**Hand-over after the visit to the stroke clinic**

The clinic needs an air-driven hand rehabilitation splint, with its console on a cart. Patients' hands have clenched after a stroke. Therapists now stretch them by hand, twice a day.

**The stretch**
- The clenched hand is laid in and strapped down. The splint then opens fingers and thumb, spreads them and bends the wrist back, and lets the hand close again.
- Wrist from 25° flexed to 35° extended; knuckles and finger joints from 60° flexed to straight; 15° between fingers; thumb 35°.
- At least 2 N m at the wrist, 3 N m across four fingers at each row of joints, 0.3 N m to spread a finger, 0.4 N m for the thumb.
- Fully open within 15 s. The hand weighs 0.4 kg.
- Finger girths 55 to 65 mm, forearms 250 to 300 mm.

**Safety**
- Never above 50 kPa at the patient.
- An emergency stop or a power cut must free the hand. Releasing the stop restarts nothing.
- IEC 60601-1 applies.

**Console and cart**
- Two patients at once, each on their own programme, set on a touch screen. We supply one right-hand splint.
- Rolls between beds and can be braked. At most 1,150 mm high, 550 x 550 mm on the floor (without hose and splint) and 28 kg.
- Must take 200 N on the stop button, 50 N downward on the hose, and 200 N on whatever carries the console.
- 220 V, 50 Hz, 100 W, by a standard C13 lead.

**Care**
- The splint is wiped between patients. Ward staff must be able to change a leaking air part without unpicking a seam.

**Business**
- 600 a year. Works cost €1,400 with one splint, tooling spread over five years.
- We make physiotherapy equipment. Our sewing room has flat-bed machines only, and one person assembles each console with hand tools.

---

**Opening a fist that pulls back**

The hard case is a clenched hand: 3 N m across four fingers is 0.75 N m each. Tendons over the finger backs have a lever of about 10 mm, so each would pull 75 N across a stiff joint. A bellows on each finger's back is no better. At 40 kPa a 15 mm one pushes with 7 N, which at 15 mm gives 0.1 N m. Either would also have to be drawn over a fist.

So I put the air under the hand. The palm lies on a cloth pad with a forearm tongue and a fan for the fingers. Pockets under the pad straighten it, and wedge-shaped pouches on top push the digits apart. The cloth bends where the patient's joints are, so there are no bearings to line up. I work at 40 kPa, to leave room for a relief valve below 50.

**What each pocket must give**

A filled pocket turns a joint with pressure x section x the depth of the section's middle below the pad.

- Wrist: two long pockets, 0.04 x 2 x 1,680 x 22.3 = 3.0 N m. I count on 2.7 near full extension. Pockets 30 mm high instead of 42 would give only about 1.5.
- Knuckles: 0.04 x 2 x (1,790 x 22.6 + 490 x 14.6) = 3.8 N m. The second term is a pair of short pockets under the fan's corners, where the spread index and little fingers lie outside the long ones.
- Finger joints: 0.04 x 2 x (1,790 x 22.6 + 1,070 x 16.6) = 4.7 N m.
- A finger's spread: its pouch bears on at least 10 x 18 mm, 53 mm from the knuckle: 0.04 x 180 x 53 = 0.38 N m.
- Thumb: 0.04 x 10 x 20 x 80 = 0.64 N m. Its loop is sewn to the pouch's flank, so the pouch stays between thumb and hand.

The pockets are as long as they can get when the fingers are straight, and that ends the travel. The wrist must go on to 35°, and there the underside has to grow. A pleat joins forearm and palm pockets, with both seams in planes through the wrist's axis. It lets out about 31 mm at the crown and goes taut all round at 40°.

**Sewing it flat**

Only flat-bed machines are available, so the pad is two layers, each 0.5 mm coated cloth on 1 mm padding. Pouches, loops and cuffs are sewn to the upper layer and pockets to the lower, each layer by itself. Then the two are stitched together and bound. The padding is cut through at wrist, knuckles and finger joints; the cloth runs on and carries the load.

Each pouch is a flat arch with its zip set first, then a heel and a nose. All feet turn outward, so the last seams lie in the open. Pad pieces are die-cut, as layers and padding come in pairs. Pouch panels are laser-cut, which needs no dies for so many shapes.

The bladders are flat sheets of TPU-coated nylon, welded face to face in a 4 mm seam. Inside the seam they are at least as wide as half their pocket's girth, and longer than half its outline (the long one 497 mm for 453, plus the wrist's 31), so cloth and stitches take the thrust and not the weld. They go in and out through the zips.

Digit loops and cuffs close with hook tape on a long loop tape. They take fingers of 50 to 75 mm and forearms of 220 to 340 mm.

**One hose or eight**

Separate control of eight bladders would need a fill and an exhaust valve each: 32 valves for two patients. The cost aim rules that out. One 13 x 8 mm hose feeds each splint, and a turned brass collar shares the air among eight 6 x 4 mm tubes. That leaves four valves. The price is that all joints move together.

Each patient gets a bought diaphragm pump, 24 V, 20 L/min. The bladders hold about 2 L, or 2.8 L of free air at 40 kPa, which takes 8.4 s at full flow. As flow falls with pressure, I estimate 11 s.

The fill valve is closed at rest and the exhaust valve open, so losing power vents the hand. Both shut hold the stretch. A relief valve opens at 48 ± 2 kPa. One drilled aluminium block carries both channels' valves, sensor taps and relief valves, and saves the hoses between them.

**A console that one person can build**

Everything heavy goes on a 1.5 mm galvanised chassis, laser-cut with one bend, and is fitted on the bench. Its upright end carries mains inlet and fan and closes the housing's rear window. The pumps stand on gel mounts inside bent steel cradles with bumpers.

The housing is four ABS mouldings. A folded steel box needs less tooling, but also separate brackets, vents and screw seats. Over 3,000 consoles each €1,000 of tooling costs €0.33 apiece, and the mouldings bring bosses, locating pins and vents with them. Two bent steel stays tie the front shell to the lower housing, against a blow on the stop.

A medical 24 V, 4.5 A supply feeds one board. Both pumps at their 1.65 A limit, with everything else, take 4.2 A. The stop's opening contact cuts pumps and valves; its second contact tells the controller, which then has to be restarted. Each pin-out has its own plug, and two-wire plugs use the outer pins, so no plug of another kind can reach both pins of such a pair.

**Keeping the cart on its wheels**

The base is 8 mm steel, 434 x 460 mm, on four bought braked castors, 360 mm apart and 388 mm from front to rear. A 200 N push on the stop also pushes backwards, and leaves 14 N m tipping the cart over its rear wheels. At 24.5 kg the weight resists with about 47 N m that way, and with 39 forward. A base only 370 mm deep, with castors 336 x 286 mm apart, would leave 24 N m forward, and 27 N at an outlet would tip the cart. An aluminium base would save 8 kg, but leave 25 N m forward.

An outlet is 890 mm up, where even now about 44 N is enough. So each hose runs down through a rubber-lined clip on the base, 114 mm above the floor. A pull of 100 N there, at which the hose should leave its barbs, tips with at most 35 N m, against the 40 that the weight holds sideways. The clips sit on the base and not on the column, whose 2.5 mm wall is thin for a thread. One screw frees the hose when a splint is exchanged.

The column is a sawn aluminium extrusion, 649 mm long, with screw ports in its corners, so nothing is welded. The shelf is 6 mm aluminium. With 200 N on its rear edge and half the console on the rear feet, 46 N m bends it. If only the column's 108 mm width works, at the 5 mm thick seat, that is about 100 MPa against a yield of some 275.

**Assembly and service**

Chassis first, then on to its pins in the lower housing; outlets and their hoses; front shell with screen, button and stop; top cover; feet. The cover's four screws come from below. On the ward, the hose unplugs and a bladder comes out through its zip.

**Check against the brief**

- Movement: met. Wrist 30° flexed to 40° extended, knuckles from 70° and finger joints from 80° to straight, 20° between fingers, thumb 40°.
- Torque: met by calculation, before any weight is lifted: 2.7, 3.8 and 4.7 N m, a finger 0.38, the thumb 0.64. The wedges round off in the first 20 mm of their narrow heels, and I count on nothing there. How the torque holds while the pockets are still tightly folded is to be tested. The 0.4 kg hand, taken 144 mm from the wrist, leaves 2.1 N m there. The brass collar, about 140 g and 366 mm from the wrist, would take another 0.5 and leave only 1.6, so it must be propped up. The rest of the splint's front is still to be worked out; if it leaves under 2, the long pockets must grow.
- 15 s: estimated 11, to be tested.
- Girths: met.
- 50 kPa: not met yet. The relief valve is open by then, but one that opens only at 50 needs more than 50 to pass the pump's air. Before release its setting must come down by that rise, which is to be tested with the pump running; if that brings it too near the working 40, it takes a larger valve.
- Stop and power cut: both vent. Releasing the stop restarts nothing only if the controller's program, which isn't in the model yet, keeps pumps and valves off. That and the release time are to be tested.
- IEC 60601-1: to be tested. It wants a fuse in each mains lead; the inlet has one, and must get a second unless the supply fuses both.
- Two patients: the two channels are separate; the same program must still give each patient their own settings.
- Rolling, braking and the mains lead: met, with braked castors and a C14 inlet.
- Height: met, about 1,020 mm. Floor: met, about 480 x 535 mm with castors swung out.
- Mass: 24.5 to 27 kg estimated, to be weighed.
- 200 N on the stop: the cart stays down; the shell's give is to be tested. 200 N on the shelf: met.
- 50 N down on the hose: the cart stays down, with 3 N m at the plug's end against 40. The outlet's 3 mm wall is still to be calculated for it. The barbs should hold about 100 N, to be tested.
- 100 W: about 80 W at 24 V in normal running; the mains side is to be measured. Missed with both pumps at their limit: 4.2 A is 101 W before the supply's loss, so that limit must come down.
- Wiping: met for the coated cloth; to be tested on the palm cushion, the gathered elastic strap, the zips and the hook and loop tapes.
- Changing air parts: met, through the zips.
- Cost: not costed. Parts, hours and tooling must be added up against €1,400 before release. One hose a hand, four valves, flat-cut cloth and the extruded column serve it.

Weak spots: with brakes on, a push of about 44 N on the console, at the outlets' height, still tips the cart forward or sideways. A push test must show whether that is enough, as the 28 kg leave only about 1 kg for a larger base. The clips' grip is to be tested too: a hose that slips through pulls at its outlet. The model still lacks the lower relief setting, the lower pump limit and the collar's prop. The two pump plugs can be swapped with each other, and so can the four valve plugs, so at final test each channel is filled, held and vented by itself.

design.py (build123d, millimetres) builds the pieces and their assembly, and ends with product, the parts list, where each made piece names the folder of its shop programs. Its other words: bodies: what moves as one, the first standing still; joins: how the copies of a body hold; joints: a tree, each at 0 in the pose drawn; cables: drawn only; order: each copy with the way it comes from, and how far; show: about six seconds of the product at work; slings: cloth or cord fast to two bodies; bends: pressed aside as the other moves; carries: the load of its use; yearly: how many are made in a year; spec: the ratings, loads, sizes and flows of such a product; drives: what moves each axis; tools: tool points with their payload. Part 1 of 4:

FILE: design.py
"""Pneumatic hand rehabilitation device: cart, two-channel console, hose and right-hand air splint."""

import functools
import math
from itertools import pairwise

from build123d import *


LOW = (Align.CENTER, Align.CENTER, Align.MIN)
HIGH = (Align.CENTER, Align.CENTER, Align.MAX)
SIDES = (-1, 1)


def sin(degrees):
    return math.sin(math.radians(degrees))


def cos(degrees):
    return math.cos(math.radians(degrees))


def tan(degrees):
    return math.tan(math.radians(degrees))


# ---- Cart
CASTOR_X, CASTOR_Y, CASTOR_H = 180, 194, 96
CASTOR_TURNS = (-102, -95, 110, 110)  # the way each one trails
WHEEL_D, WHEEL_W, WHEEL_TRACK, HUB_D, AXLE_D, TRAIL = 76, 16, 54, 58, 8, 14
STEM_D, STEM_L, STEM_COLLAR, PIVOT_D, PIVOT_L = 12, 20, 26, 11, 34  # M12 stem
BASE_W, BASE_D, BASE_R, BASE_T, BASE_EDGE = 434, 460, 55, 8, 3
HOSE_CLIPS = [(side * 165, -115) for side in SIDES]  # their screws in the base
CLIP_W, CLIP_T, CLIP_REACH, CLIP_UP = 10, 2, 15, 9.5  # the hose's axis lies so far beside the screw, and so far over the base
STEM_HOLE, COLUMN_HOLE = 12.5, 9
BASE_DISH, SHELF_DISH, DISH_Y, DISH_DEEP = 210, 270, -30, 1
CAP_FLANGE, CAP_FLANGE_H, CAP_D, CAP_FLATS, CAP_H, CAP_ROUND = 48, 4, 33, 30, 22, 3
CAP_DEEP, CAP_CORE = 17.5, 20.5  # the tap goes three pitches past the stem's end
SHELF_W, SHELF_D, SHELF_R, SHELF_T, SHELF_EDGE, SHELF_TOP, SHELF_SINK = 430, 414, 45, 6, 2, 758, 13.5
COLUMN_NOSE, COLUMN_HEEL, COLUMN_BULGE = (0, -136), (57, -6), 7  # corners before they are rounded
COLUMN_NOSE_R, COLUMN_HEEL_R, COLUMN_GROOVE = 10, 14, (8, 1.5, 0.78)  # groove: radius, depth, place along the flank
COLUMN_WALL, COLUMN_PORT, COLUMN_CORE = 2.5, 12, 5
COLUMN_PORTS = [(0, -113), (-41, -16), (41, -16)]
COLUMN_FOOT = CASTOR_H + BASE_T - DISH_DEEP
COLUMN_L = SHELF_TOP - SHELF_T - COLUMN_FOOT
COLUMN_TAPS = {8: 26, 6: 24}  # thread: depth, at the foot and at the top

# ---- Console. Its own frame: the tub's floor at TUB_FLOOR.
TUB_FLOOR, FOOT_H = 20, 24
CONSOLE = Pos(0, -45, SHELF_TOP + FOOT_H - TUB_FLOOR)
WALL, DRAFT = 3, 1.5
SEAM_Y, TAPER = -113, 0.04  # behind the front shell the sides close in by TAPER a millimetre
# The front shell's frame: x across, y up the face, z out of it; the origin on the axis of its bend.
FACE_LEAN, FACE_R, FACE_HALF, FACE_DOWN, FACE_CORNER, FACE_TOP = 20, 76, 156, 108, 25, 15
FACE = Plane((0, SEAM_Y - FACE_TOP, 162), (1, 0, 0), (0, -cos(FACE_LEAN), sin(FACE_LEAN))).location
CHAMFER_W, CHAMFER_H, RIM_H, RIM_FLARE, CREASE_R = 32, 22, 19, 1, 9
RIM_R = FACE_R - CHAMFER_H - RIM_H
SCREEN_AT, SCREEN_W, SCREEN_H, SCREEN_SUNK = (-29, -42), 154, 86, 8  # 7-inch screen
DISH_W, DISH_R, DISH_LAND, DISH_FLOOR = 192, 14, 3, 2.5
LCD_W, LCD_H, LCD_T, LCD_BACK, LCD_HOLES = 165, 100, 5, 9, (178, 98)
GASKET_T, GASKET_GAP = 3, 2  # foam between bezel and glass, free and squeezed
PANEL_AT, PANEL_W, PANEL_H, PANEL_R, PANEL_DEEP = (103, -43), 56, 84, 8, 0.8
BUTTON_AT, BUTTON_HOLE = (103, -20), 22.2  # 22 mm panel hole
STOP_X, STOP_ANGLE, STOP_SEAT, STOP_PANEL, STOP_HOLE = 108, 45, 74.5, 3.5, 22.5  # 22 mm panel hole
STOP = Pos(STOP_X, 0) * Rot(-STOP_ANGLE, 0, 0) * Pos(0, 0, STOP_SEAT)
CHIN_XS, CHIN_Y, CHIN_W, CHIN_HOLE = (-128, 0, 128), -130.5, 14, 4  # screws in the channels under the front
RIB_T, RIB_BACK = 1.4, 1  # ribs at the front shell's bosses: thickness at the free edge, and how far that lies behind the boss's end
STAY_Y, STAY_Z, STAY_W, STAY_T, STAY_BEND, STAY_HOLES = 28, 48, 16, 2, 2, (4.6, 4)
PIN_D, PIN_H, PIN_PLAY = 3, 4, 0.3  # moulded pins that locate stays and chassis
STAY_KEY, STAY_NOSE, STAY_TIP = 12, 12, 8  # from the tab's screw to its pin; the widths between the tower's pins and at the end
BOSSES = {2.9: (7, 2.4), 3.5: (8, 2.8), 4.2: (8.5, 3.4)}  # tapping screw: boss, pilot
TUB_HALF, TUB_REAR, TUB_R, TUB_FILLET, TUB_LAP = 184, 232.5, 44.5, 26, 4
SHUT_GAP = 0.5  # between the tub and the rims that lap over it
SPLIT_Z, SPLIT_R, CROWN = 197, 1350, 3.5  # the cover's lower edge at the seam, the radius on which it falls, the top's rise
COVER_GAP = 0.2
BAND_T, BAND_SIDE, BAND_MIDDLE = 2.5, 16, 50
BAND_SCREWS, CUP_DEEP = [(-95, -95), (0, -88), (95, -95)], 10
TOWERS = [(side * x, y, top) for x, y, top in ((148, -45, 216), (143, 148, 192)) for side in SIDES]
WELL_D, WELL_TOP_D, TOWER_WALL = 24, 11, 2.5  # each well narrows until it leads the screw's head to its hole
VENT_AT, VENT_D, VENT_PITCH, VENT_RINGS = (122, 111), 3, 8, 5
OUTLET_Y, OUTLET_Z, OUTLET_THREAD, OUTLET_HOLE = -100, 130, 16, 16.5
WINDOW_W, WINDOW_H, WINDOW_Z, NICHE_W, NICHE_TOP = 156, 74, 91, 194, 145  # in the back
FOOT_D, FOOT_TIP, FOOT_WEB, FEET = 34, 27, 7, [(side * 118, y) for y in (-72, 192) for side in SIDES]

# ---- Splint. Its own frame: the origin at the wrist, x toward the fingertips, y toward the thumb, z toward the hand.
SPLINT = Pos(-418, -335, 801) * Rot(0, 0, 35) * Rot(10, 4, 0) * Plane((0, 0, 0), (0, 0, -1), (0, 1, 0)).location
PAD_T = 3
PAD_ELBOW, PAD_ELBOW_HALF, PAD_WRIST_HALF = -218, 60, 61
PAD_NECK, PAD_CORNER, PAD_TIP = 32, (190, 140), 249  # where the fan begins, its unrounded corner, its far end
PAD_NECK_R, PAD_CORNER_R = 70, 36
DART_X, KNUCKLE_X, FINGER_X = 4, 93, 143  # the axes of wrist, knuckles and finger joints
CLOTH_T, SEAM = 0.5, 6  # coated nylon, and the allowance that each panel has beyond a seam
LAP, FOOT_W = 2 * SEAM, SEAM + 2  # a lapped seam is stitched along its middle, a foot 2 from its wall
# The pad is two like layers, each one piece of cloth on thin padding. Pouches, loops and cuffs are sewn to the upper layer and the pockets to the lower,
# each layer flat and by itself. Only then are the two laid together, stitched between the long pockets and bound
# The cloth bears the load. Its padding is cut through on the three fold lines, so that the pad bends there
PADDING_T = PAD_T / 2 - CLOTH_T
PADDINGS = {"Forearm": (PAD_ELBOW - 1, DART_X), "Palm": (DART_X, KNUCKLE_X), "Finger": (KNUCKLE_X, FINGER_X), "Fan": (FINGER_X, PAD_TIP + 1)}
BINDING_W, BINDING_T = 8, 1
# Pouches and pockets are sewn from flat panels: an arch, whose zip is set in first, then a heel and a nose, whose notched allowance laps inside the arch.
# All feet are turned outward, so the last seams lie in the open. They stand as they do when full, without creases
FOOT_BEND, NOTCH, KNEE_R = 1, 0.7, 8
END_LEANS = [(20, 50), (35, 55)]  # heel and nose lean in, and above their knee further in
SLIT_W, SLIT_ENDS, TUBE_HOLE = 3, (LAP, SEAM), 9
LONG, LONG_Y, LONG_TUCK = (24.5, 43, 19.5), 26, 20  # the long pockets' half width, height and shoulder radius, inside; their middle on the pad; their walls' lean
# At the wrist the forearm pocket runs on into the palm pocket, and a pleat between the two joins its front seam to the other's rear seam.
# Both seams lie in planes through the wrist's axis, a quarter of the stretch ahead of it and behind it. So the pleat, as it turns over, lets out
# what that angle takes at every height (31 mm at the crown), and goes taut all round at once
WRIST_STRETCH, PLEAT_NOTCH = 40, 3
PLEAT, FOREARM = ([size - layers * CLOTH_T for size in LONG] for layers in (1, 2))
POUCHES = {  # near and far end, inside: x, half width, height, radius of the shoulders; then the walls' outward lean
    "Forearm": ((-202, *FOREARM), (DART_X, *FOREARM), LONG_TUCK),
    "Pleat": ((DART_X, *PLEAT), (DART_X, *PLEAT), LONG_TUCK),
    "Palm": ((DART_X, *LONG), (229, *LONG), LONG_TUCK),
    "Short": ((0, 6.5, 23, 3.5), (138, 28.5, 38, 22), 8),
    "Finger": ((0, 5.5, 17, 3), (100, 23, 31, 17), 10),
    "Thumb": ((0, 14.5, 27, 10), (118, 21.5, 41, 16), 10),
}
# A bladder is two flat sheets of TPU-coated nylon, welded face to face in a seam round their edge. Inside the seam it is as wide as half its pocket's girth,
# and longer than half its pocket's outline from the side: long 497 for 453 and the wrist's 31, short 170 for 154, finger 121 for 112, thumb 153 for 137.
# So the pocket takes the load. A wedge rounds off in the first 20 of its narrow heel, and the ratings count on nothing there. All are drawn vented
FILM_T, FILM_BEND, WELD_W, BLADDER_SPARE = 0.2, 0.7, 4, (0, 1)  # spare width at heel and nose
# A wedge's sides are folded up, and its tongue stands against the nose. Its port is buttoned into the nose's hole, and stays there full or empty
PORT_FLANGE, PORT_D, PORT_BEAD, PORT_BORE, PORT_UP = (14, 0.8), 7, (9, 1.5), 3, 11
# A long bladder is one plain bag from heel to nose. It lies in loose slanting folds. Its elbow is on the underside, so that it stays at the pad,
# level with the nose's hole, when the bag fills; the tube slides in that hole
LONG_BLADDER, LONG_X, LONG_SLANT = (505, 92, 14), 13, 45  # length, width and corners of the flat; where its middle lies, and at what angle
LONG_TIP, LONG_FOLDS, LONG_FOLD_W = 12, 8, 41
ELBOW_H, ELBOW_Z, ELBOW_BAY = 6, 5.5, 30  # its tail's axis under the bag and over the pad; the width of the fold that it lies in
SHORT_AT, SHORT_ANGLE = (66, 64.5), 9.5
# Each finger lies on a ray from its own knuckle, FINGER_SPREAD from the next, and each pouch midway between two rays.
FINGER_SPREAD, KNUCKLE_PITCH, LITTLE_BACK, LOOP_R, POUCH_R = 20, 24, 6, 36, 94  # LOOP_R from the knuckle, POUCH_R from where the two rays cross
KNUCKLES = {name: (KNUCKLE_X + 1 - LITTLE_BACK * (name == "little"), k * KNUCKLE_PITCH, k * FINGER_SPREAD) for name, k in (("index", 1), ("middle", 0), ("ring", -1), ("little", -2))}
THUMB_ROOT, THUMB_CLOSES = (30, 40), 40
THUMB_POUCH_AT, THUMB_POUCH_ANGLE, THUMB_LOOP_X = (71, 47), 25, 29  # its loop is sewn to the pouch's flank, so far from the heel
# Loops and cuffs close with hook tape under their outer end, on loop tape along their inner one.
LOOP_W, LOOP_T, LOOP_TAPE_W, LOOP_TAPE_T, LOOP_FOOT, LOOP_ROUND, LOOP_FLAP = 20, 1, 16, 0.8, 6, 8, 50
LOOP_SUNK = 0.1  # its seam draws a loop so far into the pad
LOOPS = {"Digit": (17, 21), "Thumb": (24, 25)}  # inside, as drawn; they close round fingers of 50 to 75 and thumbs of 65 to 90
LOOP_TAPES = {  # tapes: from and to along their strip, or back from its outer end
    "Digit": {"loop": (1, 40), "hook": (-24, -1)},
    "Thumb": {"loop": (1, 63), "hook": (-24, -1)},
}
CUFF_T, TAPE_W, TAPE_T = 2, 50, 1.25
CUFF_LAP = CUFF_T + 2 * TAPE_T
# Ways of strips: (straight, left turn, inside radius) in turn
FOREARM_CUFF_X, FOREARM_CUFF_W = -187, 70
FOREARM_CUFF_WAY = [(40, 90, 30), (6, 90, 22), (74, 90, 22), (6 + CUFF_LAP, 90, 30), (58, 50, 30 + CUFF_LAP), (10, 0, 0)]
FOREARM_TAPES = {"loop": (2, 118), "hook": (-79, -9)}  # for girths of 220 to 340
WRIST_CUFF_X, WRIST_CUFF_W = -44, 74
WRIST_CUFF_WAY = [(14, 90, 22), (2, 90, 22), (60, 90, 28), (47, 90, 26), (80, 90, 30), (39 + CUFF_LAP, 90, 32), (76, 45, 28 + CUFF_LAP), (10, 0, 0)]
WRIST_TAPES = {"loop": (70, 235), "hook": (-89, -9), "strap": (-130, -40)}  # for girths of 320 to 450; the hand strap closes on the third, outside
STITCH_BOX, STRAP_BOX, STITCH_W, STITCH_IN = (36, 44), (16, 16), 0.6, 2  # STITCH_IN: from a tape's edge to the seam that holds it
CUSHION_X, CUSHION_L, CUSHION_W, CUSHION_T = 33, 34, 80, 5  # under the palm
ZIP_W, ZIP_T, COIL_W, COIL_H = 12, 0.8, 5, 1.4
ZIPS = {"Forearm": (110, -52), "Palm": (86, 183), "Short": (86, 100), "Finger": (56, 67), "Thumb": (56, 80)}  # length, and x of the slider when shut
ZIP_TAIL = 5  # the tape runs on under the pull
PULL_L, PULL_W, SLIDER_L, SLIDER_W = 22, 6.5, 10, 9
STRAP_W, STRAP_T, STRAP_GATHERS, STRAP_SEWN, STRAP_TAB = 22, 3, 24, 8, 3  # each end's last gathers are left out for a flat hook tab
STRAP_WAY = [(6, 100, 52), (22, 86, 28), (34, 68, 13), (40, 50, 4.4), (45, 34, 19), (51, 4, 42), (56, -36, 36), (72, -66, 20), (104, -94, 14)]
TUBE_D, TUBE_BORE, TAIL_L, BARB_RISE = 6, 4, 9, 0.3
HOSE_D, HOSE_BORE, HOSE_TAIL = 13, 8, 18
HOSE_BARBS, HOSE_SHANK, HOSE_CREST = 3, 8.4, 9.6  # they stretch the hose's bore by a fifth, and hold about 100 N
COLLAR = Plane((362, 2, -5), (0, 0, 1), (-cos(28), sin(28), 0)).location  # on its lid, looking toward the splint
COLLAR_D, COLLAR_H, COLLAR_ROOM, COLLAR_FLOOR, COLLAR_BORE = 42, 22, 36, 3, 6
# Each branch tube's nipple on the lid, and two points on its way there
BRANCH_WAYS = [
    (5, (248, -65, -15), (312, 16, -13)), (4, (262, -12, -10), (312, 26, -19)), (3, (262, 34, -13), (312, 32, -14)), (2, (259, 73, -8), (317, 34, -7)),
    (1, (252, 74, 7), (311, 32, 0)), (0, (258, 42, 18), (312, 30, 8)), (7, (270, -8, 11), (312, 19, 5)), (6, (268, -67, 3), (310, 6, -6)),
]
HOSE_CLIPPED = (HOSE_CLIPS[0][0], HOSE_CLIPS[0][1] + CLIP_REACH, CASTOR_H + BASE_T + CLIP_UP)  # in the left clip
HOSE_WAY = [((-300, -150, 771), (0.1, 0, -1)), ((-75, -100, 220), (0, 0, -1)), (HOSE_CLIPPED, (-1, 0, 0)), ((-368, -245, 353), (-1, -0.4, 0))]
LID_T, LID_SPIGOT, NIPPLE_CIRCLE, NIPPLE_D, NIPPLE_COLLAR, SOLDER_GAP = 2, 2, 28, 4.5, (7, 2), 0.06

# ---- Inside the console
CHASSIS_Z, CHASSIS_T, CHASSIS_BEND, CHASSIS_HALF, CHASSIS_FRONT, CHASSIS_REAR = 35, 1.5, 1.5, 126, -98, 202
CHASSIS_SCREWS = [(side * x, y) for x, y in ((118, -30), (96, 194)) for side in SIDES]
DECK = CHASSIS_Z + CHASSIS_T
BEND_Y, BEND_Z, BACK_W, BACK_TOP = 218, DECK + CHASSIS_BEND, 190, 143  # the chassis' upright end leans with the tub's back and shuts its window
BACK = Pos(0, BEND_Y, BEND_Z) * Rot(-DRAFT, 0, 0) * Plane((0, CHASSIS_BEND + CHASSIS_T, -BEND_Z), (-1, 0, 0), (0, 1, 0)).location  # seen from behind
BACK_SCREWS = [(-86, 84), (-60, 135), (0, 135), (60, 135), (86, 84)]
FAN_AT, FAN_S, FAN_T, FAN_FLANGE, FAN_PITCH, FAN_HOLE, FAN_BORE, FAN_HUB = (38, WINDOW_Z), 60, 25, 4, 50, 4.3, 57, 31
GRILLE = [(10, 14), (17, 21), (24, 28)]  # radii of the slots behind the fan
INLET_AT, INLET_CUT, INLET_SCREWS, INLET_FLANGE, INLET_DEEP = (-42, WINDOW_Z), (27.5, 47.5), 20, 3, 24  # IEC 60320 C14
EARTH_AT, WASHER_T, LUG_T = (-56, 192), 0.5, 0.75
PUMP_X, PUMP_Y, PUMP_HOLES, PUMP_FOOT, PUMP_HEAD, PUMP_PORT = 96, 113, (34, 122), 2, 46, (0, -52, 68)
MOTOR_D, MOTOR_Z, MOTOR_END, MOTOR_TAGS, MOTOR_SPIGOT = 50, 30, 52, 16, 22
BUFFER_D, BUFFER_H, BUFFER_PLATE = 15, 15, 1.5
CRADLE_Y, CRADLE_L, CRADLE_W, CRADLE_H, CRADLE_T, CRADLE_SCREWS = 118, 40, 60, 55, 2, 24  # at a knock each pump sways 2 mm, on to its cradle's bumpers
BUMPER_D, BUMPER_H = 10, 3
SUPPLY_Y, SUPPLY_L, SUPPLY_W, SUPPLY_H, SUPPLY_HOLES, SUPPLY_PITCH = 92, 129, 97, 30, (77, 105), 9.5
SUPPLY_TERMINALS, SUPPLY_SCREW_IN = 7, 2  # L, N, PE, twice -V, twice +V; a screw that enters deeper could touch live parts
BOARD_Y, BOARD_W, BOARD_L, BOARD_T, BOARD_HOLES, STANDOFF_L = 118, 118, 100, 1.6, (108, 90), 50
JST = {"VH": (3.96, 3.9, 8.5, 11, 10), "XH": (2.5, 4.9, 5.8, 7, 3), "PH": (2, 3.9, 4.5, 6, 2)}  # pitch, width beyond the outer pins, depth, height, amps
# Each pin-out has its own series and number of ways. A pair of wires takes the outer ways, so that no other pair's plug reaches both its pins
CONNECTORS = {"Power": ("VH", 2), "Button": ("VH", 3), "Supply": ("VH", 4), "Stop": ("VH", 5), "Signal": ("XH", 2), "Stop signal": ("XH", 3), "Display": ("XH", 4), "Fan": ("PH", 2)}
SOCKET_KINDS = {kind: (ways, pitch, (ways - 1) * pitch + beyond, deep, high) for kind, (series, ways) in CONNECTORS.items() for pitch, beyond, deep, high, _ in [JST[series]]}
SOCKETS = {
    "supply": ("Supply", 8, 43), "left pump": ("Power", -40, 43), "right pump": ("Power", 40, 43), "button": ("Button", 49, -11.5), "stop": ("Stop", 47.5, -26),
    "left fill": ("Signal", -43, -44), "left exhaust": ("Signal", -13, -44), "right exhaust": ("Signal", 13, -44), "right fill": ("Signal", 43, -44),
    "stop signal": ("Stop signal", 49.5, 2), "fan": ("Fan", 22, 44), "display": ("Display", 0, -44),
}
SENSORS, SENSOR_S, SENSOR_H, SENSOR_TAIL, SENSOR_TUBE, SENSOR_BORE = [(side * 28, -26) for side in SIDES], 7, 4, 6, 4.5, 2.5
BLOCK_Y, BLOCK_L, BLOCK_W, BLOCK_H = -72, 156, 40, 28
GALLERY_Y, GALLERY_Z, GALLERY_END, PORT_DEEP = -7, 9, 10, 17  # one gallery for each channel, drilled from its end
SPOT_D, SPOT_DEEP = 15, 0.5  # seats for the sealing rings in the sawn ends
EXHAUST_X, TAP_X, FILL_X, RISER_X, BLOCK_SCREWS = 13, 28, 43, 63, [(side * 62, 11) for side in SIDES]
VALVE_XS = (-FILL_X, -EXHAUST_X, EXHAUST_X, FILL_X)
VALVE_W, VALVE_BASE, VALVE_COIL, VALVE_SCREWS, VALVE_BORE, SEAL_D, SEAL_SEAT = 22, 12, 30, 16, 4, 8, 1.15
G18, G18_PITCH, G18_CORE, G18_L, G18_HEX = 9.728, 0.907, 8.8, 7, 14  # G1/8
BLOCK_TAPS = {G18: 10, 3: 10, 4: 11, 5: 9}  # thread: depth, three pitches or more past the end of what is screwed in
AIR_HOSE, AIR_BORE, AIR_TAIL, AIR_BARB = 9, 6, 20, 7
RING_T, SEALING_RINGS = 1, {G18: (10, 14), 5: (5.2, 8)}  # DIN 7603, under each fitting that holds pressure
COUPLING_D, COUPLING_H, COUPLING_BACK, COUPLING_SOCKET, PLUG_D, PLUG_L = 21, 17, 12, 10, 18, 24
PLUG_NECK, PLUG_NECK_L, PLUG_BORE = 14, 2, 14.4  # the sleeve clears the patient's hose, which swells to 14.04 on the barbs' crests
PAN_HEADS = {3: (5.6, 2.4), 4: (8, 3.1), 2.9: (5.5, 2.41), 3.5: (6.6, 2.9), 4.2: (8, 3.49), 4.8: (9.1, 3.98)}

# ---- Cart

def plate(width, depth, corner, thick, edge, dish):
    """A plate with round corners and edges, and the shallow round seat in its top."""
    with BuildPart() as blank:
        with BuildSketch():
            RectangleRounded(width, depth, corner)
        extrude(amount=thick)
        fillet(blank.edges().filter_by(Plane.XY), edge)
        with Locations((0, DISH_Y, thick)):
            Hole(dish / 2, DISH_DEEP)
    return blank.part


def make_base():
    with BuildPart() as base:
        add(plate(BASE_W, BASE_D, BASE_R, BASE_T, BASE_EDGE, BASE_DISH))
        with GridLocations(2 * CASTOR_X, 2 * CASTOR_Y, 2, 2):
            Hole(STEM_HOLE / 2)
        with Locations(*COLUMN_PORTS):
            Hole(COLUMN_HOLE / 2)
        with Locations(*HOSE_CLIPS):
            Hole(4 / 2)  # M4
    return base.part


def make_shelf():
    with BuildPart() as shelf:
        add(plate(SHELF_W, SHELF_D, SHELF_R, SHELF_T, SHELF_EDGE, SHELF_DISH))
        with Locations(*[(x, y, SHELF_T - DISH_DEEP) for x, y in COLUMN_PORTS]):
            CounterSinkHole(6.6 / 2, SHELF_SINK / 2, counter_sink_angle=90)  # ISO 10642 M6
    return shelf.part


def column_section():
    """A bulging triangle with a groove in each flank and a screw port in each corner."""
    heel, other = COLUMN_HEEL, (-COLUMN_HEEL[0], COLUMN_HEEL[1])
    radius, deep, along = COLUMN_GROOVE
    with BuildSketch() as outside:
        with BuildLine():
            flank = SagittaArc(COLUMN_NOSE, heel, -COLUMN_BULGE)
            SagittaArc(heel, other, -COLUMN_BULGE)
            SagittaArc(other, COLUMN_NOSE, -COLUMN_BULGE)
        make_face()
        fillet(outside.vertices().group_by(Axis.Y)[-1], COLUMN_HEEL_R)
        fillet(outside.vertices().group_by(Axis.Y)[0], COLUMN_NOSE_R)
    groove = flank @ along + (flank % along).cross(Vector(0, 0, 1)) * (radius - deep)
    grooves = [(side * groove.X, groove.Y) for side in SIDES]
    with BuildSketch() as room:
        offset(outside.sketch, -COLUMN_WALL)
        with Locations(*COLUMN_PORTS):
            Circle(COLUMN_PORT / 2, mode=Mode.SUBTRACT)
        with Locations(*grooves):
            Circle(radius + COLUMN_WALL, mode=Mode.SUBTRACT)
        with Locations(*[Location(port, turn) for port, turn in zip(COLUMN_PORTS, (-90, 145, 35))]):
            Rectangle(2 * COLUMN_PORT, COLUMN_PORT, align=(Align.MIN, Align.CENTER), mode=Mode.SUBTRACT)  # each port is tied to its corner
    with BuildSketch() as section:
        add(outside.sketch)
        add(room.sketch, mode=Mode.SUBTRACT)
        with Locations(*grooves):
            Circle(radius, mode=Mode.SUBTRACT)
        with Locations(*COLUMN_PORTS):
            Circle(COLUMN_CORE / 2, mode=Mode.SUBTRACT)
    return section.sketch


def make_column():
    with BuildPart() as column:
        extrude(column_section(), COLUMN_L, dir=(0, 0, 1))
        with Locations(*COLUMN_PORTS):
            Cylinder(8 / 2, COLUMN_TAPS[8], align=LOW, mode=Mode.SUBTRACT)
            Cylinder(6.8 / 2, COLUMN_TAPS[8] + 4, align=LOW, mode=Mode.SUBTRACT)
            with Locations((0, 0, COLUMN_L)):
                Hole(6 / 2, COLUMN_TAPS[6])
    return column.part


def make_cap_nut():
    with BuildPart() as nut:
        Cylinder(CAP_D / 2, CAP_H, align=LOW)
        fillet(nut.edges().sort_by(Axis.Z)[-1], CAP_ROUND)
        with BuildSketch():
            RegularPolygon(CAP_FLATS / 2, 6, major_radius=False)
        extrude(amount=CAP_H, mode=Mode.INTERSECT)
        Cylinder(CAP_FLANGE / 2, CAP_FLANGE_H, align=LOW)
        chamfer(nut.edges().filter_by(GeomType.CIRCLE).group_by(SortBy.RADIUS)[-1].sort_by(Axis.Z)[-1], 1)
        Cylinder(STEM_D / 2, CAP_DEEP, align=LOW, mode=Mode.SUBTRACT)
        Cylinder(10.2 / 2, CAP_CORE, align=LOW, mode=Mode.SUBTRACT)
    return nut.part


def make_hose_clip():
    """The hose runs through it along x, beside its screw. It is drawn a little open, as before the screw pinches it shut."""
    bore = HOSE_D / 2 + 0.5
    with BuildPart() as clip:
        with Locations((0, -CLIP_W / 2)):
            Box(CLIP_W, CLIP_W / 2 + CLIP_REACH + 4, CLIP_T, align=(Align.CENTER, Align.MIN, Align.MIN))
        with Locations(Plane((0, CLIP_REACH, CLIP_UP), z_dir=(1, 0, 0))):
            Cylinder(bore + CLIP_T, CLIP_W)
            Hole(bore)
        Hole(4.5 / 2)
    return clip.part


# A castor's pieces: the origin on the floor under its stem, the wheels trailing toward +x.
AXLE = Plane((TRAIL, 0, WHEEL_D / 2), (1, 0, 0), (0, -1, 0))
HOOD_W = WHEEL_TRACK - 2 * WHEEL_W - 1


def make_castor_stem():
    with BuildPart() as stem:
        with Locations((0, 0, CASTOR_H)):
            Cylinder(STEM_D / 2, STEM_L, align=LOW)
            Cylinder(PIVOT_D / 2, PIVOT_L, align=HIGH)
        with BuildSketch(Plane.XY.offset(CASTOR_H)):
            RegularPolygon(19 / 2, 6, major_radius=False)
        extrude(amount=-4)
        with Locations((0, 0, CASTOR_H - PIVOT_L + 4)):
            Cylinder(PIVOT_D / 2 + 1, 2)  # retaining ring
    return stem.part


def make_castor_hood():
    with BuildPart() as hood:
        with Locations(AXLE):
            Cylinder(WHEEL_D / 2 - 4, HOOD_W)
        fillet(hood.edges().filter_by(GeomType.CIRCLE), 2)
        with Locations((0, 0, WHEEL_D / 2)):
            Cylinder(HOOD_W / 2 - 1, WHEEL_D / 2, align=LOW)
        with Locations((0, 0, WHEEL_D)):
            Cylinder(STEM_COLLAR / 2, CASTOR_H - 4 - WHEEL_D, align=LOW)
        with Locations((0, 0, CASTOR_H)):
            Hole(PIVOT_D / 2 + 0.05, PIVOT_L + 0.5)
        with Locations((0, 0, CASTOR_H - PIVOT_L + 4)):
            Cylinder(PIVOT_D / 2 + 1.1, 2.2, mode=Mode.SUBTRACT)
        with Locations(AXLE):
            Hole(AXLE_D / 2 + 0.1)
    return hood.part


def make_castor_pedal():
    """The ribbed brake pedal, which arches over the back of the wheels."""
    inside, first, ribs = WHEEL_D / 2 + 1, 22, 8
    with BuildPart() as pedal:
        for low, high, width in ((inside, inside + 3, WHEEL_TRACK - 16), (WHEEL_D / 2 - 4, inside, HOOD_W - 5)):
            with BuildSketch(AXLE):
                Circle(high)
                Circle(low, mode=Mode.SUBTRACT)
                Polygon((0, 0), (2 * high * cos(first), 2 * high * sin(first)), (0, 2 * high), align=None, mode=Mode.INTERSECT)
            extrude(amount=width / 2, both=True)
        with Locations(AXLE):
            with PolarLocations(inside + 3, ribs, first + 4, 56):
                Cylinder(1.3, WHEEL_TRACK - 18)
    return pedal.part


def make_castor_wheels():
    with BuildPart() as wheels:
        with Locations(AXLE):
            with Locations(*[(0, 0, side * (WHEEL_TRACK - WHEEL_W + 1) / 2) for side in SIDES]):
                Cylinder(HUB_D / 2, WHEEL_W + 1)
        fillet(wheels.edges().group_by(Axis.Y)[0] + wheels.edges().group_by(Axis.Y)[-1], 1)
        with Locations(AXLE):
            Cylinder(AXLE_D / 2, WHEEL_TRACK - WHEEL_W)
            with Locations(*[(0, 0, side * (WHEEL_TRACK / 2 + 1)) for side in SIDES]):
                Torus(HUB_D / 2 - 10, 0.4, mode=Mode.SUBTRACT)
    return wheels.part


def make_castor_tyre():
    with BuildPart() as tyre:
        with Locations(AXLE):
            Cylinder(WHEEL_D / 2, WHEEL_W)
        fillet(tyre.edges().filter_by(GeomType.CIRCLE), 4)
        with Locations(AXLE):
            Hole(HUB_D / 2)
    return tyre.part


# ---- Console shells. Each outer body takes an inset: 0 is its outside, WALL the room within.

def boss(screw, length):
    """A drafted boss for a tapping screw, from its free end at z = 0 up to its root."""
    radius = BOSSES[screw][0] / 2
    return Solid.make_cone(radius, radius + length * tan(1), length)


def pilot(screw, deep):
    """Its hole, which is as wide as the screw asks at half its depth."""
    radius, draft = BOSSES[screw][1] / 2, deep / 2 * tan(0.5)
    return Solid.make_cone(radius + draft, radius - draft, deep)


def pin(root):
    """A drafted locating pin with a lead-in. It stands out below z = 0, and its root runs up."""
    with BuildPart() as peg:
        with Locations((0, 0, -PIN_H)):
            Cone(PIN_D / 2 - PIN_H * tan(0.5), PIN_D / 2 + root * tan(0.5), PIN_H + root, align=LOW)
        chamfer(peg.edges().sort_by(Axis.Z)[0], 0.8)
    return peg.part


def rib(length, high):
    """A drafted rib from a boss's axis toward -y."""
    with BuildPart() as web:
        with BuildSketch(Plane.XZ):
            Polygon((-RIB_T / 2, RIB_BACK), (RIB_T / 2, RIB_BACK), (RIB_T / 2 + high * tan(0.5), high), (-RIB_T / 2 - high * tan(0.5), high), align=None)
        extrude(amount=length, dir=(0, -1, 0))
    return web.part


def brow(inset, half, past):
    """Half of the front shell's section: face, chamfer and rim."""
    crease, below = (half + CHAMFER_W, FACE_R - CHAMFER_H), 20
    with BuildSketch() as section:
        Polygon((-below, RIM_R - below), (crease[0] + RIM_FLARE * (RIM_H + below) / RIM_H, RIM_R - below), crease, (half, FACE_R), (-below, FACE_R), align=None)
        fillet(section.vertices().filter_by(lambda v: v.X > 0 and v.Y > RIM_R), CREASE_R)
        if inset:
            offset(amount=-inset)
        with Locations((0, RIM_R - past)):
            Rectangle(400, 100, align=(Align.MIN, Align.MIN), mode=Mode.INTERSECT)
    return section.face()


@functools.cache
def front_body(inset):
    past = 2 * inset
    x, y = FACE_HALF - FACE_CORNER, FACE_CORNER - FACE_DOWN
    with BuildSketch(Plane.XZ) as section:
        add(brow(inset, FACE_HALF, past))
        mirror(about=Plane.YZ)
    chin = Plane((x, y, 0), (0, -1, 0), (-1, 0, 0)) * brow(inset, FACE_CORNER, past)
    with BuildPart() as body:
        extrude(chin, 2 * x, dir=(-1, 0, 0))
        revolve(chin, Axis((x, y, 0), (0, 0, 1)), 90)
        mirror(about=Plane.YZ)
        extrude(section.sketch, -y, dir=(0, -1, 0))
        revolve(section.sketch, Axis((0, 0, 0), (-1, 0, 0)), 90 - FACE_LEAN)
        extrude(Rot(FACE_LEAN - 90, 0, 0) * section.sketch, FACE_TOP + past, dir=(0, sin(FACE_LEAN), -cos(FACE_LEAN)))
    return body.part


def screen_dish(grow):
    """The bevelled hollow round the screen."""
    sunk = SCREEN_SUNK - DISH_FLOOR
    spread = (DISH_W - SCREEN_W) / 2 - DISH_LAND
    with BuildPart() as dish:
        for z, out, radius in ((FACE_R - sunk, 0, DISH_LAND + 1), (FACE_R + 0.5, spread * (sunk + 0.5) / sunk, DISH_R)):
            with BuildSketch(Plane.XY.offset(z - grow * DISH_FLOOR / WALL)):
                with Locations(SCREEN_AT):
                    RectangleRounded(SCREEN_W + 2 * (DISH_LAND + out + grow / 2), SCREEN_H + 2 * (DISH_LAND + out + grow / 2), radius + grow / 2)
        loft(ruled=True)
    return dish.part


def display_holes():
    return [(SCREEN_AT[0] + a * LCD_HOLES[0] / 2, SCREEN_AT[1] + b * LCD_HOLES[1] / 2) for a in SIDES for b in SIDES]


def front_moulding():
    """The front shell as it leaves the mould."""
    chin_z, display_z = RIM_R + TUB_LAP, FACE_R - SCREEN_SUNK - LCD_BACK
    chin_top = FACE_R - (-CHIN_Y - FACE_DOWN) * CHAMFER_H / CHAMFER_W - WALL
    posts = [((x, y, display_z), 2.9, FACE_R - WALL - 2.5 - display_z) for x, y in display_holes()]
    posts += [((x, CHIN_Y, chin_z), 3.5, chin_top - chin_z) for x in CHIN_XS]
    posts += [((x, STAY_Y, STAY_Z), 3.5, math.sqrt((FACE_R - WALL) ** 2 - STAY_Y ** 2) - STAY_Z) for x, _, _ in TOWERS[:2]]
    with BuildPart() as room:
        add(front_body(WALL))
        add(screen_dish(WALL), mode=Mode.SUBTRACT)
        with BuildSketch(Plane.XY.offset(FACE_R - PANEL_DEEP - WALL)):  # the wall stays even behind the button's panel
            with Locations(PANEL_AT):
                RectangleRounded(PANEL_W, PANEL_H, PANEL_R + 1)
        extrude(amount=2, taper=-50, mode=Mode.SUBTRACT)
        with Locations(STOP * Pos(0, 0, -STOP_PANEL)):
            Cone(16, 16 + 3 * tan(55), 3, align=LOW, mode=Mode.SUBTRACT)  # flat seat for the stop's nut
        for at, screw, length in posts:
            with Locations(at):
                add(boss(screw, length + 5), mode=Mode.SUBTRACT)
        with Locations(*[(x, CHIN_Y, chin_z) for x in CHIN_XS], *[Pos(x, STAY_Y, STAY_Z) * Rot(0, 0, 180) for x, _, _ in TOWERS[:2]]):
            add(rib(30, 30), mode=Mode.SUBTRACT)  # they carry a blow on the stop into the walls
        with Locations(*[(x, STAY_Y, STAY_Z) for x, _, _ in TOWERS[:2]]):
            add([rib(STAY_KEY, 30), Pos(0, -STAY_KEY) * pin(30)], mode=Mode.SUBTRACT)
    with BuildPart() as shell:
        add(front_body(0))
        add(room.part, mode=Mode.SUBTRACT)
        add(screen_dish(0), mode=Mode.SUBTRACT)
        with Locations(SCREEN_AT):
            Box(SCREEN_W, SCREEN_H, FACE_R, align=LOW, mode=Mode.SUBTRACT)
        with BuildSketch(Plane.XY.offset(FACE_R - PANEL_DEEP)):
            with Locations(PANEL_AT):
                RectangleRounded(PANEL_W - 2, PANEL_H - 2, PANEL_R)
        extrude(amount=2, taper=-50, mode=Mode.SUBTRACT)
        with Locations(BUTTON_AT):
            Hole(BUTTON_HOLE / 2)
        with Locations(STOP):
            Cone(15, 15 + 3 * tan(55), 3, align=LOW, mode=Mode.SUBTRACT)
        for at, screw, length in posts:
            with Locations(at):
                add(pilot(screw, length), mode=Mode.SUBTRACT)
    return shell.part


def make_front_shell():
    with BuildPart() as shell:
        add(front_moulding())
        with Locations(STOP):
            Hole(STOP_HOLE / 2, 2 * STOP_PANEL)
    return shell.part


def plan(half, rear, radius):
    """The console from above: parallel at the front, closing in behind the seam."""
    narrow, front = half - TAPER * (TUB_REAR - SEAM_Y), -TUB_REAR - 2 * radius
    with BuildSketch() as outline:
        Polygon((half, front), (half, SEAM_Y), (narrow, rear), (-narrow, rear), (-half, SEAM_Y), (-half, front), align=None)
        fillet(outline.vertices().filter_by(lambda v: v.Y in (front, rear)), radius)
        fillet(outline.vertices().filter_by(lambda v: abs(v.Y - SEAM_Y) < 0.1), 300)
    return outline.sketch


def chin_section(inset):
    """What the front shell's rim leaves room for, seen square to the face."""
    radius = FACE_CORNER + CHAMFER_W + RIM_FLARE - WALL - SHUT_GAP - inset
    with BuildSketch() as outline:
        with Locations((0, FACE_CORNER - FACE_DOWN - radius)):
            RectangleRounded(2 * (FACE_HALF - FACE_CORNER + radius), 600, radius, align=(Align.CENTER, Align.MIN))
    return outline.sketch


def niche(inset):
    """The bevelled recess in the back, on whose inside the chassis' end lies."""
    grow = inset * tan(45 / 2)
    with BuildPart() as recess:
        with BuildSketch(Plane(BACK).offset(WALL - inset)):
            with Locations((0, NICHE_TOP + grow)):
                RectangleRounded(NICHE_W + 2 * grow, 2 * NICHE_TOP, 8 + grow, align=(Align.CENTER, Align.MAX))
        extrude(amount=2 * WALL, taper=-45)
    return recess.part


@functools.cache
def tub_body(inset):
    above = 50
    out = above * tan(DRAFT) - inset
    with BuildPart() as upturned:
        extrude(plan(TUB_HALF + out, TUB_REAR + out, TUB_R + out), SPLIT_Z + above - TUB_FLOOR - inset, taper=DRAFT)
        fillet(upturned.edges().group_by(Axis.Z)[-1], TUB_FILLET - inset)
    with BuildPart() as body:
        add(Pos(0, 0, SPLIT_Z + above) * Rot(0, 180, 0) * upturned.part)
        extrude(FACE * chin_section(inset), 500, both=True, mode=Mode.INTERSECT)
        add(niche(inset), mode=Mode.SUBTRACT)
    return body.part


def under_split(lap):
    """All that lies behind the front shell's rim and below the cover's, which lap over it."""
    radius, top = RIM_R + lap, SPLIT_Z + lap
    def on_face(y, z):
        return (FACE * Pos(0, y, z)).position.Y, (FACE * Pos(0, y, z)).position.Z
    with BuildPart() as room:
        with BuildSketch(Plane.YZ):
            with BuildLine():
                Line(on_face(-250, radius), on_face(0, radius))
                RadiusArc(on_face(0, radius), (SEAM_Y - FACE_TOP, top), radius)
                Line((SEAM_Y - FACE_TOP, top), (SEAM_Y, top))
                RadiusArc((SEAM_Y, top), (300, split_z(300) + lap), SPLIT_R)
                Polyline((300, split_z(300) + lap), (300, on_face(-250, radius)[1]), on_face(-250, radius))
            make_face()
        extrude(amount=250, both=True)
    return room.part


def split_z(y):
    return SPLIT_Z - SPLIT_R + math.sqrt(SPLIT_R ** 2 - (y - SEAM_Y) ** 2)


def channels(grow):
    """The three grooves under the front, through which a driver reaches its screws."""
    with BuildPart() as grooves:
        with BuildSketch(Plane(FACE).offset(RIM_R + TUB_LAP - WALL + grow)):
            with Locations(*[(x, CHIN_Y + CHIN_W / 2 + grow) for x in CHIN_XS]):
                Trapezoid(CHIN_W + 2 * grow + 40 * tan(3), 20, 87, align=(Align.CENTER, Align.MAX))
        extrude(amount=-140)
    return grooves.part


def wells(grow):
    """The wells in the underside, at whose ends the cover's screws sit."""
    with BuildPart() as cones:
        for x, y, top in TOWERS:
            with Locations((x, y, TUB_FLOOR - 1)):
                Cone(WELL_D / 2 + grow, WELL_TOP_D / 2 + grow, top - TOWER_WALL + grow - TUB_FLOOR + 1, align=LOW)
    return cones.part


def vent_places():
    """One hole in the middle, and six more in each ring than in the last."""
    polar = [(0, 0)] + [(ring * VENT_PITCH, 60 * k / ring) for ring in range(1, VENT_RINGS + 1) for k in range(6 * ring)]
    return [(VENT_AT[0] + radius * cos(angle), VENT_AT[1] + radius * sin(angle)) for radius, angle in polar]


def outlet_plane(side):
    """On the tub's side, looking out."""
    x = TUB_HALF - TAPER * (OUTLET_Y - SEAM_Y) - (SPLIT_Z - OUTLET_Z) * tan(DRAFT)
    out = Vector(side, TAPER, -tan(DRAFT))
    return Plane((side * x, OUTLET_Y, OUTLET_Z), Vector(0, 0, 1).cross(out), out)


@functools.cache
def tub_moulding():
    """The tub as it leaves the mould."""
    with BuildPart() as lip:  # it fills the front shell's rim
        extrude(FACE * chin_section(0), 100, both=True)
        add([under_split(TUB_LAP - WALL), behind_seam(-FACE_TOP, 0)], mode=Mode.SUBTRACT)
    with BuildPart() as standing:  # what stands in the room
        add(wells(TOWER_WALL))
        add(channels(WALL))
        for places, screw in ((FEET, 4.2), (CHASSIS_SCREWS, 3.5)):
            with Locations(*[Pos(x, y, CHASSIS_Z) * Rot(180, 0, 0) for x, y in places]):
                add(boss(screw, CHASSIS_Z - TUB_FLOOR))
        with Locations(*[Pos(x, y, CHASSIS_Z) * Rot(180, 0, 0) for x, y in FEET[:2]]):
            add(pin(1))
        with Locations(*[Pos(x + side * (STAY_NOSE + PIN_D + PIN_PLAY) / 2, y, top) * Rot(180, 0, 0) for x, y, top in TOWERS[:2] for side in SIDES]):
            add(pin(80))
        add(tub_body(WALL / 2), mode=Mode.INTERSECT)
    with BuildPart() as tub:
        add(tub_body(0))
        add(lip.part)
        add(under_split(TUB_LAP), mode=Mode.INTERSECT)
        add(tub_body(WALL), mode=Mode.SUBTRACT)
        add(standing.part)
        add([wells(0), channels(0)], mode=Mode.SUBTRACT)
        with Locations(*TOWERS):
            Hole(4.6 / 2, 2 * TOWER_WALL)
        with Locations(*[(x, y, TUB_FLOOR) for x, y in FEET]):
            add(pilot(4.2, CHASSIS_Z - TUB_FLOOR - 2), mode=Mode.SUBTRACT)
        with Locations(*[Pos(x, y, CHASSIS_Z) * Rot(180, 0, 0) for x, y in CHASSIS_SCREWS]):
            add(pilot(3.5, CHASSIS_Z - TUB_FLOOR - 2.5), mode=Mode.SUBTRACT)
        with BuildSketch(Plane.YZ.offset(TUB_HALF), Plane.YZ.offset(-TUB_HALF)):
            with Locations(*vent_places()):
                Circle(VENT_D / 2)
        extrude(amount=19, both=True, mode=Mode.SUBTRACT)
        with BuildSketch(Plane.XZ.offset(-TUB_REAR)):
            with Locations((0, WINDOW_Z)):
                RectangleRounded(WINDOW_W, WINDOW_H, 5)
        extrude(amount=12, mode=Mode.SUBTRACT)
    return tub.part


def make_tub():
    with BuildPart() as tub:
        add(tub_moulding())
        with Locations(*[outlet_plane(side) for side in SIDES]):
            Hole(OUTLET_HOLE / 2, 2 * WALL)
        with Locations(*[FACE * Pos(x, CHIN_Y, RIM_R + TUB_LAP) for x in CHIN_XS]):
            Hole(CHIN_HOLE / 2, WALL)
        with Locations(*[BACK * Pos(x, y, WALL) for x, y in BACK_SCREWS]):
            Hole(3.4 / 2, WALL)
    return tub.part


def ring(inset, height):
    """The cover's outline, set in, at the height that the function gives along y."""
    lean = math.degrees(math.atan(TAPER))
    radius, y = TUB_R + WALL + SHUT_GAP - inset, TUB_REAR - TUB_R
    x = TUB_HALF - TUB_R - TAPER * (y - SEAM_Y)
    corner = [((x + radius * cos(a), y + radius * sin(a)), (-sin(a), cos(a))) for a in (lean + (90 - lean) * k / 4 for k in range(5))]
    (end_x, end_y), way = corner[0]
    side = [((end_x + TAPER * run, end_y - run), way) for run in ((end_y - SEAM_Y + 20) * k / 4 for k in range(4, -1, -1))]
    def lifted(spots, hand):
        ways = [Vector(hand * u, v, v * (height(b + 0.5) - height(b - 0.5))) for (_, b), (u, v) in (spots[0], spots[-1])]
        return Edge.make_spline([Vector(hand * a, b, height(b)) for (a, b), _ in spots], ways)
    right, left = ([lifted(side, hand), lifted(corner, hand)] for hand in (1, -1))
    return Wire([*right, Edge.make_line(right[1] @ 1, left[1] @ 1), *left[::-1], Edge.make_line(left[0] @ 0, right[0] @ 0)])


@functools.cache
def cover_body(inset):
    """Rim, chamfer and crown; it runs on below the split and past the seam."""
    slope = CHAMFER_H / CHAMFER_W
    crease = RIM_H - inset * (math.hypot(1, slope) - slope)
    rings = [ring(inset - RIM_FLARE, lambda y: 100 - inset), ring(inset - RIM_FLARE, lambda y: split_z(y) - RIM_H), ring(inset + RIM_FLARE, lambda y: split_z(y) + crease)]
    rings += [ring(inset + RIM_FLARE + 40, lambda y: split_z(y) + crease + 40 * slope), ring(inset + RIM_FLARE + 40, lambda y: 280)]
    top = SPLIT_Z + RIM_H + CHAMFER_H - inset
    with BuildPart() as body:
        with BuildSketch(Plane.XZ):
            with BuildLine():
                ThreePointArc((-1.3 * FACE_HALF, top - 0.7 * CROWN), (0, top + CROWN), (1.3 * FACE_HALF, top - 0.7 * CROWN))
                Polyline((1.3 * FACE_HALF, top - 0.7 * CROWN), (1.3 * FACE_HALF, 90), (-1.3 * FACE_HALF, 90), (-1.3 * FACE_HALF, top - 0.7 * CROWN))
            make_face()
        section = Pos(0, SEAM_Y, SPLIT_Z - SPLIT_R) * Rot(2, 0, 0) * Pos(0, 0, SPLIT_R - SPLIT_Z) * body.pending_faces[0]
        revolve(section, Axis((0, SEAM_Y, SPLIT_Z - SPLIT_R), (-1, 0, 0)), 22)
        add(Solid.make_loft(rings, ruled=True), mode=Mode.INTERSECT)
    return body.part


def behind_seam(gap, lean=1):
    """All that lies behind the front shell's end; its front leans back for draft."""
    with BuildPart() as room:
        with Locations(Pos(0, SEAM_Y + gap, SPLIT_Z) * Rot(-lean, 0, 0)):
            Box(500, 500, 400, align=(Align.CENTER, Align.MIN, Align.CENTER))
    return room.part


def cup_floors():
    return [(x, y, SPLIT_Z + RIM_H + CHAMFER_H - CUP_DEEP) for x, y in BAND_SCREWS]


def cups(grow):
    """The cups in the cover, in which the band's bosses stand."""
    with BuildPart() as cones:
        with Locations(*[(x, y, z - grow) for x, y, z in cup_floors()]):
            Cone(BOSSES[2.9][0] / 2 + 0.3 + grow, BOSSES[2.9][0] / 2 + 0.3 + grow + 2 * CUP_DEEP * tan(1), 2 * CUP_DEEP, align=LOW)
    return cones.part


def cover_posts():
    """The free ends of the cover's bosses; at the front a stay lies between boss and tower."""
    return [(x, y, top + STAY_T * (y < 0)) for x, y, top in TOWERS]

def make_top_cover():
    with BuildPart() as pins:  # each hole cores its boss out to the wall
        with Locations(*cover_posts()):
            add(pilot(4.2, 24))
            Cone(2.5, 1.5, 1, align=LOW)  # lead-in
        add(cover_body(WALL - 0.5), mode=Mode.INTERSECT)
    with BuildPart() as room:
        add(cover_body(WALL))
        add(cups(2), mode=Mode.SUBTRACT)
        with Locations(*cover_posts()):
            add(boss(4.2, 24), mode=Mode.SUBTRACT)
    with BuildPart() as cover:
        add(cover_body(0))
        add(behind_seam(BAND_T + COVER_GAP), mode=Mode.INTERSECT)
        add([under_split(0), room.part, cups(0)], mode=Mode.SUBTRACT)
        add(pins.part, mode=Mode.SUBTRACT)
        with Locations(*cup_floors()):
            Hole(3.2 / 2, 3)
    return cover.part


def crescent():
    with BuildPart() as prism:
        with BuildSketch(Plane.XY.offset(SPLIT_Z - 10)):
            with BuildLine():
                half = TUB_HALF + 2 * WALL + 10
                edge = SEAM_Y + BAND_SIDE - (BAND_MIDDLE - BAND_SIDE) * ((half / (TUB_HALF + WALL)) ** 2 - 1)
                ThreePointArc((half, edge), (0, SEAM_Y + BAND_MIDDLE), (-half, edge))
                Polyline((-half, edge), (-half, SEAM_Y - 30), (half, SEAM_Y - 30), (half, edge))
            make_face()
        extrude(amount=70, dir=(0, 0, 1), taper=1)
    return prism.part


def make_band():
    with BuildPart() as room:
        add(cover_body(-COVER_GAP))
        add(behind_seam(BAND_T), mode=Mode.INTERSECT)
        with Locations(*cup_floors()):
            add(boss(2.9, 2 * CUP_DEEP), mode=Mode.SUBTRACT)
    with BuildPart() as band:
        add(cover_body(-COVER_GAP - BAND_T))
        add(crescent(), mode=Mode.INTERSECT)
        add(behind_seam(0), mode=Mode.INTERSECT)
        add([under_split(0), room.part, cover_body(WALL) - behind_seam(BAND_T + 1)], mode=Mode.SUBTRACT)
        for at in cup_floors():
            with Locations(at):
                add(pilot(2.9, CUP_DEEP + 1.5 + (at[0] == 0)), mode=Mode.SUBTRACT)  # deeper under the crown
    return band.part


def stay_way():
    """From the tower forward, then down behind the front shell's boss."""
    _, y, top = TOWERS[0]
    turn = 90 - FACE_LEAN
    hole = (FACE * Pos(0, STAY_Y, STAY_Z - STAY_T)).position
    drop = (top - hole.Z) / sin(turn)
    corner = STAY_BEND * tan(turn / 2)
    return [(y + STAY_W / 2 - hole.Y - drop * cos(turn) - corner, turn, STAY_BEND), (drop - corner + STAY_KEY + STAY_W / 2, 0, 0)]


def stay_nose():
    """The two corners that are cut from a stay's rear end, so that it finds its way between the tower's pins; the origin is its hole."""
    half = STAY_W / 2
    with BuildSketch() as offcuts:
        Polygon((-half, STAY_TIP / 2), (-PIN_D / 2, STAY_NOSE / 2), (PIN_D, STAY_NOSE / 2), (half, half), (-half, half), align=None)
        mirror(about=Plane.XZ)
    return offcuts.sketch


def stay_tab_holes():
    """Distance from the tab's end, and diameter: the screw's and the pin's."""
    return [(STAY_W / 2 + STAY_KEY, STAY_HOLES[1]), (STAY_W / 2, PIN_D + PIN_PLAY)]


def make_stay():
    """Flat on the tower, with its hole at the origin; x runs toward the front and y down."""
    way = stay_way()
    tab = walk(way, 0)[-1]
    with BuildPart() as stay:
        with Locations((-STAY_W / 2, 0)):
            add(band(way, 0, STAY_T, STAY_W))
            for back, d in stay_tab_holes():
                with Locations(Plane(tab @ 1 - (tab % 1) * back, z_dir=(tab % 1).cross(Vector(0, 0, 1)))):
                    Hole(d / 2, 2 * STAY_T)
        with Locations(Plane.XZ):
            Hole(STAY_HOLES[0] / 2, 2 * STAY_T)
        extrude(Plane.XZ * stay_nose(), 2 * STAY_T, both=True, mode=Mode.SUBTRACT)
    return stay.part


def make_foot():
    with BuildPart() as foot:
        Cone(FOOT_TIP / 2, FOOT_D / 2, FOOT_H, align=LOW)
        fillet(foot.edges().sort_by(Axis.Z)[0], 2)
        Cylinder(11 / 2, FOOT_H - FOOT_WEB, align=LOW, mode=Mode.SUBTRACT)
        Hole(4.5 / 2)
    return foot.part


# ---- Inside the console

def on_back(at, x=0, y=0):
    return BACK * Pos(x - at[0], y + at[1])


def corners(pitch, x=0, y=0):
    return [(x + a * pitch[0] / 2, y + b * pitch[1] / 2) for a in SIDES for b in SIDES]


def buffer_places():
    return [at for side in SIDES for at in corners(PUMP_HOLES, side * PUMP_X, PUMP_Y)]


def cradle_screws():
    return [(side * PUMP_X, CRADLE_Y + end * CRADLE_SCREWS / 2) for side in SIDES for end in SIDES]


def deck_holes():
    """x, y and diameter."""
    rows = ((CHASSIS_SCREWS, 4), (buffer_places(), 4.5), ([(x, y + BLOCK_Y) for x, y in BLOCK_SCREWS], 4.5), ([EARTH_AT], 4))
    rows += ((corners(SUPPLY_HOLES, 0, SUPPLY_Y), 3.4), (corners(BOARD_HOLES, 0, BOARD_Y), 3.4), (cradle_screws(), 4.2), (FEET[:2], PIN_D + 2 * PIN_PLAY))
    return [(x, y, d) for places, d in rows for x, y in places]


def deck_outline():
    with BuildSketch() as deck:
        with Locations((0, CHASSIS_FRONT)):
            RectangleRounded(2 * CHASSIS_HALF, CHASSIS_REAR - CHASSIS_FRONT, 6, align=(Align.CENTER, Align.MIN))
            Rectangle(BACK_W, BEND_Y - CHASSIS_FRONT, align=(Align.CENTER, Align.MIN))
        for x, y, d in deck_holes():
            with Locations((x, y)):
                Circle(d / 2, mode=Mode.SUBTRACT)
    return deck.sketch


def back_outline():
    """The upright end as seen from behind, with the fan's grille and the inlet's cut-out."""
    with BuildSketch() as back:
        with Locations((0, BEND_Z)):
            Rectangle(BACK_W, BACK_TOP - BEND_Z, align=(Align.CENTER, Align.MIN))
        fillet(back.vertices().group_by(Axis.Y)[-1], 6)
        with Locations(*BACK_SCREWS):
            Circle(4.2 / 2, mode=Mode.SUBTRACT)
        with Locations((-FAN_AT[0], FAN_AT[1])):
            with GridLocations(FAN_PITCH, FAN_PITCH, 2, 2):
                Circle(5.2 / 2, mode=Mode.SUBTRACT)
            for inner, outer in GRILLE:
                radius = (inner + outer) / 2
                web = math.degrees((outer - inner + 3) / radius)
                with PolarLocations(0, 4):
                    SlotArc(Edge.make_circle(radius, start_angle=web / 2, end_angle=90 - web / 2), outer - inner, mode=Mode.SUBTRACT)
        with Locations((-INLET_AT[0], INLET_AT[1])):
            RectangleRounded(*INLET_CUT, 2, mode=Mode.SUBTRACT)
            with GridLocations(2 * INLET_SCREWS, 0, 2, 1):
                Circle(4.2 / 2, mode=Mode.SUBTRACT)
    return back.sketch


def make_chassis():
    with BuildPart() as chassis:
        extrude(Pos(0, 0, CHASSIS_Z) * deck_outline(), CHASSIS_T, dir=(0, 0, 1))
        revolve(chassis.faces().sort_by(Axis.Y)[-1], Axis((0, BEND_Y, BEND_Z), (1, 0, 0)), 90 - DRAFT)
        extrude(BACK * back_outline(), CHASSIS_T, dir=-BACK.z_axis.direction)
    return chassis.part


def cradle_way():
    leg = CRADLE_H - 2 * CRADLE_T
    return [(leg, 90, CRADLE_T), (CRADLE_W - 2 * CRADLE_T, 90, CRADLE_T), (leg, 0, 0)]


def make_pump_cradle():
    with BuildPart() as cradle:
        with Locations(Plane((-CRADLE_W / 2, 0, CRADLE_H), (0, 0, -1), (0, -1, 0))):
            add(band(cradle_way(), 0, CRADLE_T, CRADLE_L))
        with GridLocations(0, CRADLE_SCREWS, 1, 2):
            Hole(3.4 / 2)
    return cradle.part


def block_holes():
    """Mouth, way in, drill, depth, thread and its depth of each hole in the valve block."""
    rear, down, holes = BLOCK_W / 2, (0, 0, -1), []
    for side in SIDES:
        holes.append(((side * BLOCK_L / 2, GALLERY_Y, GALLERY_Z), (-side, 0, 0), G18_CORE, BLOCK_L / 2 - GALLERY_END, G18, BLOCK_TAPS[G18] + SPOT_DEEP - RING_T))
        holes.append(((side * RISER_X, GALLERY_Y, BLOCK_H), down, G18_CORE, BLOCK_H - GALLERY_Z - 2, G18, BLOCK_TAPS[G18]))
        holes.append(((side * TAP_X, rear, GALLERY_Z), (0, -1, 0), 4.2, rear - GALLERY_Y, 5, BLOCK_TAPS[5]))
    for x in VALVE_XS:
        holes.append(((x, rear, GALLERY_Z), (0, -1, 0), G18_CORE, PORT_DEEP, G18, BLOCK_TAPS[G18]))
        for side in SIDES:
            holes.append(((x, side * GALLERY_Y, BLOCK_H), down, VALVE_BORE, BLOCK_H - GALLERY_Z, 0, 0))
            holes.append(((x, side * VALVE_SCREWS, BLOCK_H), down, 2.5, BLOCK_TAPS[3] + 2, 3, BLOCK_TAPS[3]))
    return holes + [((x, y, 0), (0, 0, 1), 3.3, BLOCK_TAPS[4] + 3, 4, BLOCK_TAPS[4]) for x, y in BLOCK_SCREWS]


def make_valve_block():
    with BuildPart() as block:
        Box(BLOCK_L, BLOCK_W, BLOCK_H, align=LOW)
        for mouth, way, drill, deep, thread, thread_deep in block_holes():
            with Locations(Plane(mouth, z_dir=way)):
                Cylinder(drill / 2, deep, align=LOW, mode=Mode.SUBTRACT)
                with Locations((0, 0, deep)):
                    Cone(drill / 2, 0, drill / 2 / tan(70), align=LOW, mode=Mode.SUBTRACT)
                if thread:
                    Cylinder(thread / 2, thread_deep, align=LOW, mode=Mode.SUBTRACT)
        with Locations(*[(x, side * GALLERY_Y, BLOCK_H) for x in VALVE_XS for side in SIDES]):
            Hole(SEAL_D / 2, SEAL_SEAT)  # O-ring 5 x 1.5
        with Locations(*[Plane((side * BLOCK_L / 2, GALLERY_Y, GALLERY_Z), z_dir=(side, 0, 0)) for side in SIDES]):
            Hole(SPOT_D / 2, SPOT_DEEP)
    return block.part


def make_control_board():
    with BuildPart() as board:
        with BuildSketch():
            Rectangle(BOARD_W, BOARD_L)
            with GridLocations(*BOARD_HOLES, 2, 2):
                Circle(3.2 / 2, mode=Mode.SUBTRACT)
            for kind, x, y in SOCKETS.values():
                series, ways = CONNECTORS[kind]
                if series == "VH":
                    with Locations((x, y)), GridLocations(JST[series][0], 0, ways, 1):
                        Circle(1.7 / 2, mode=Mode.SUBTRACT)  # JST VH pins
        extrude(amount=BOARD_T)
    return board.part


def make_screen_gasket():
    with BuildPart() as gasket:
        with BuildSketch():
            RectangleRounded(LCD_W - 1, LCD_H - 2, 2)
            RectangleRounded(SCREEN_W + 1, SCREEN_H + 1, 1, mode=Mode.SUBTRACT)
        extrude(amount=-GASKET_T)
    return gasket.part
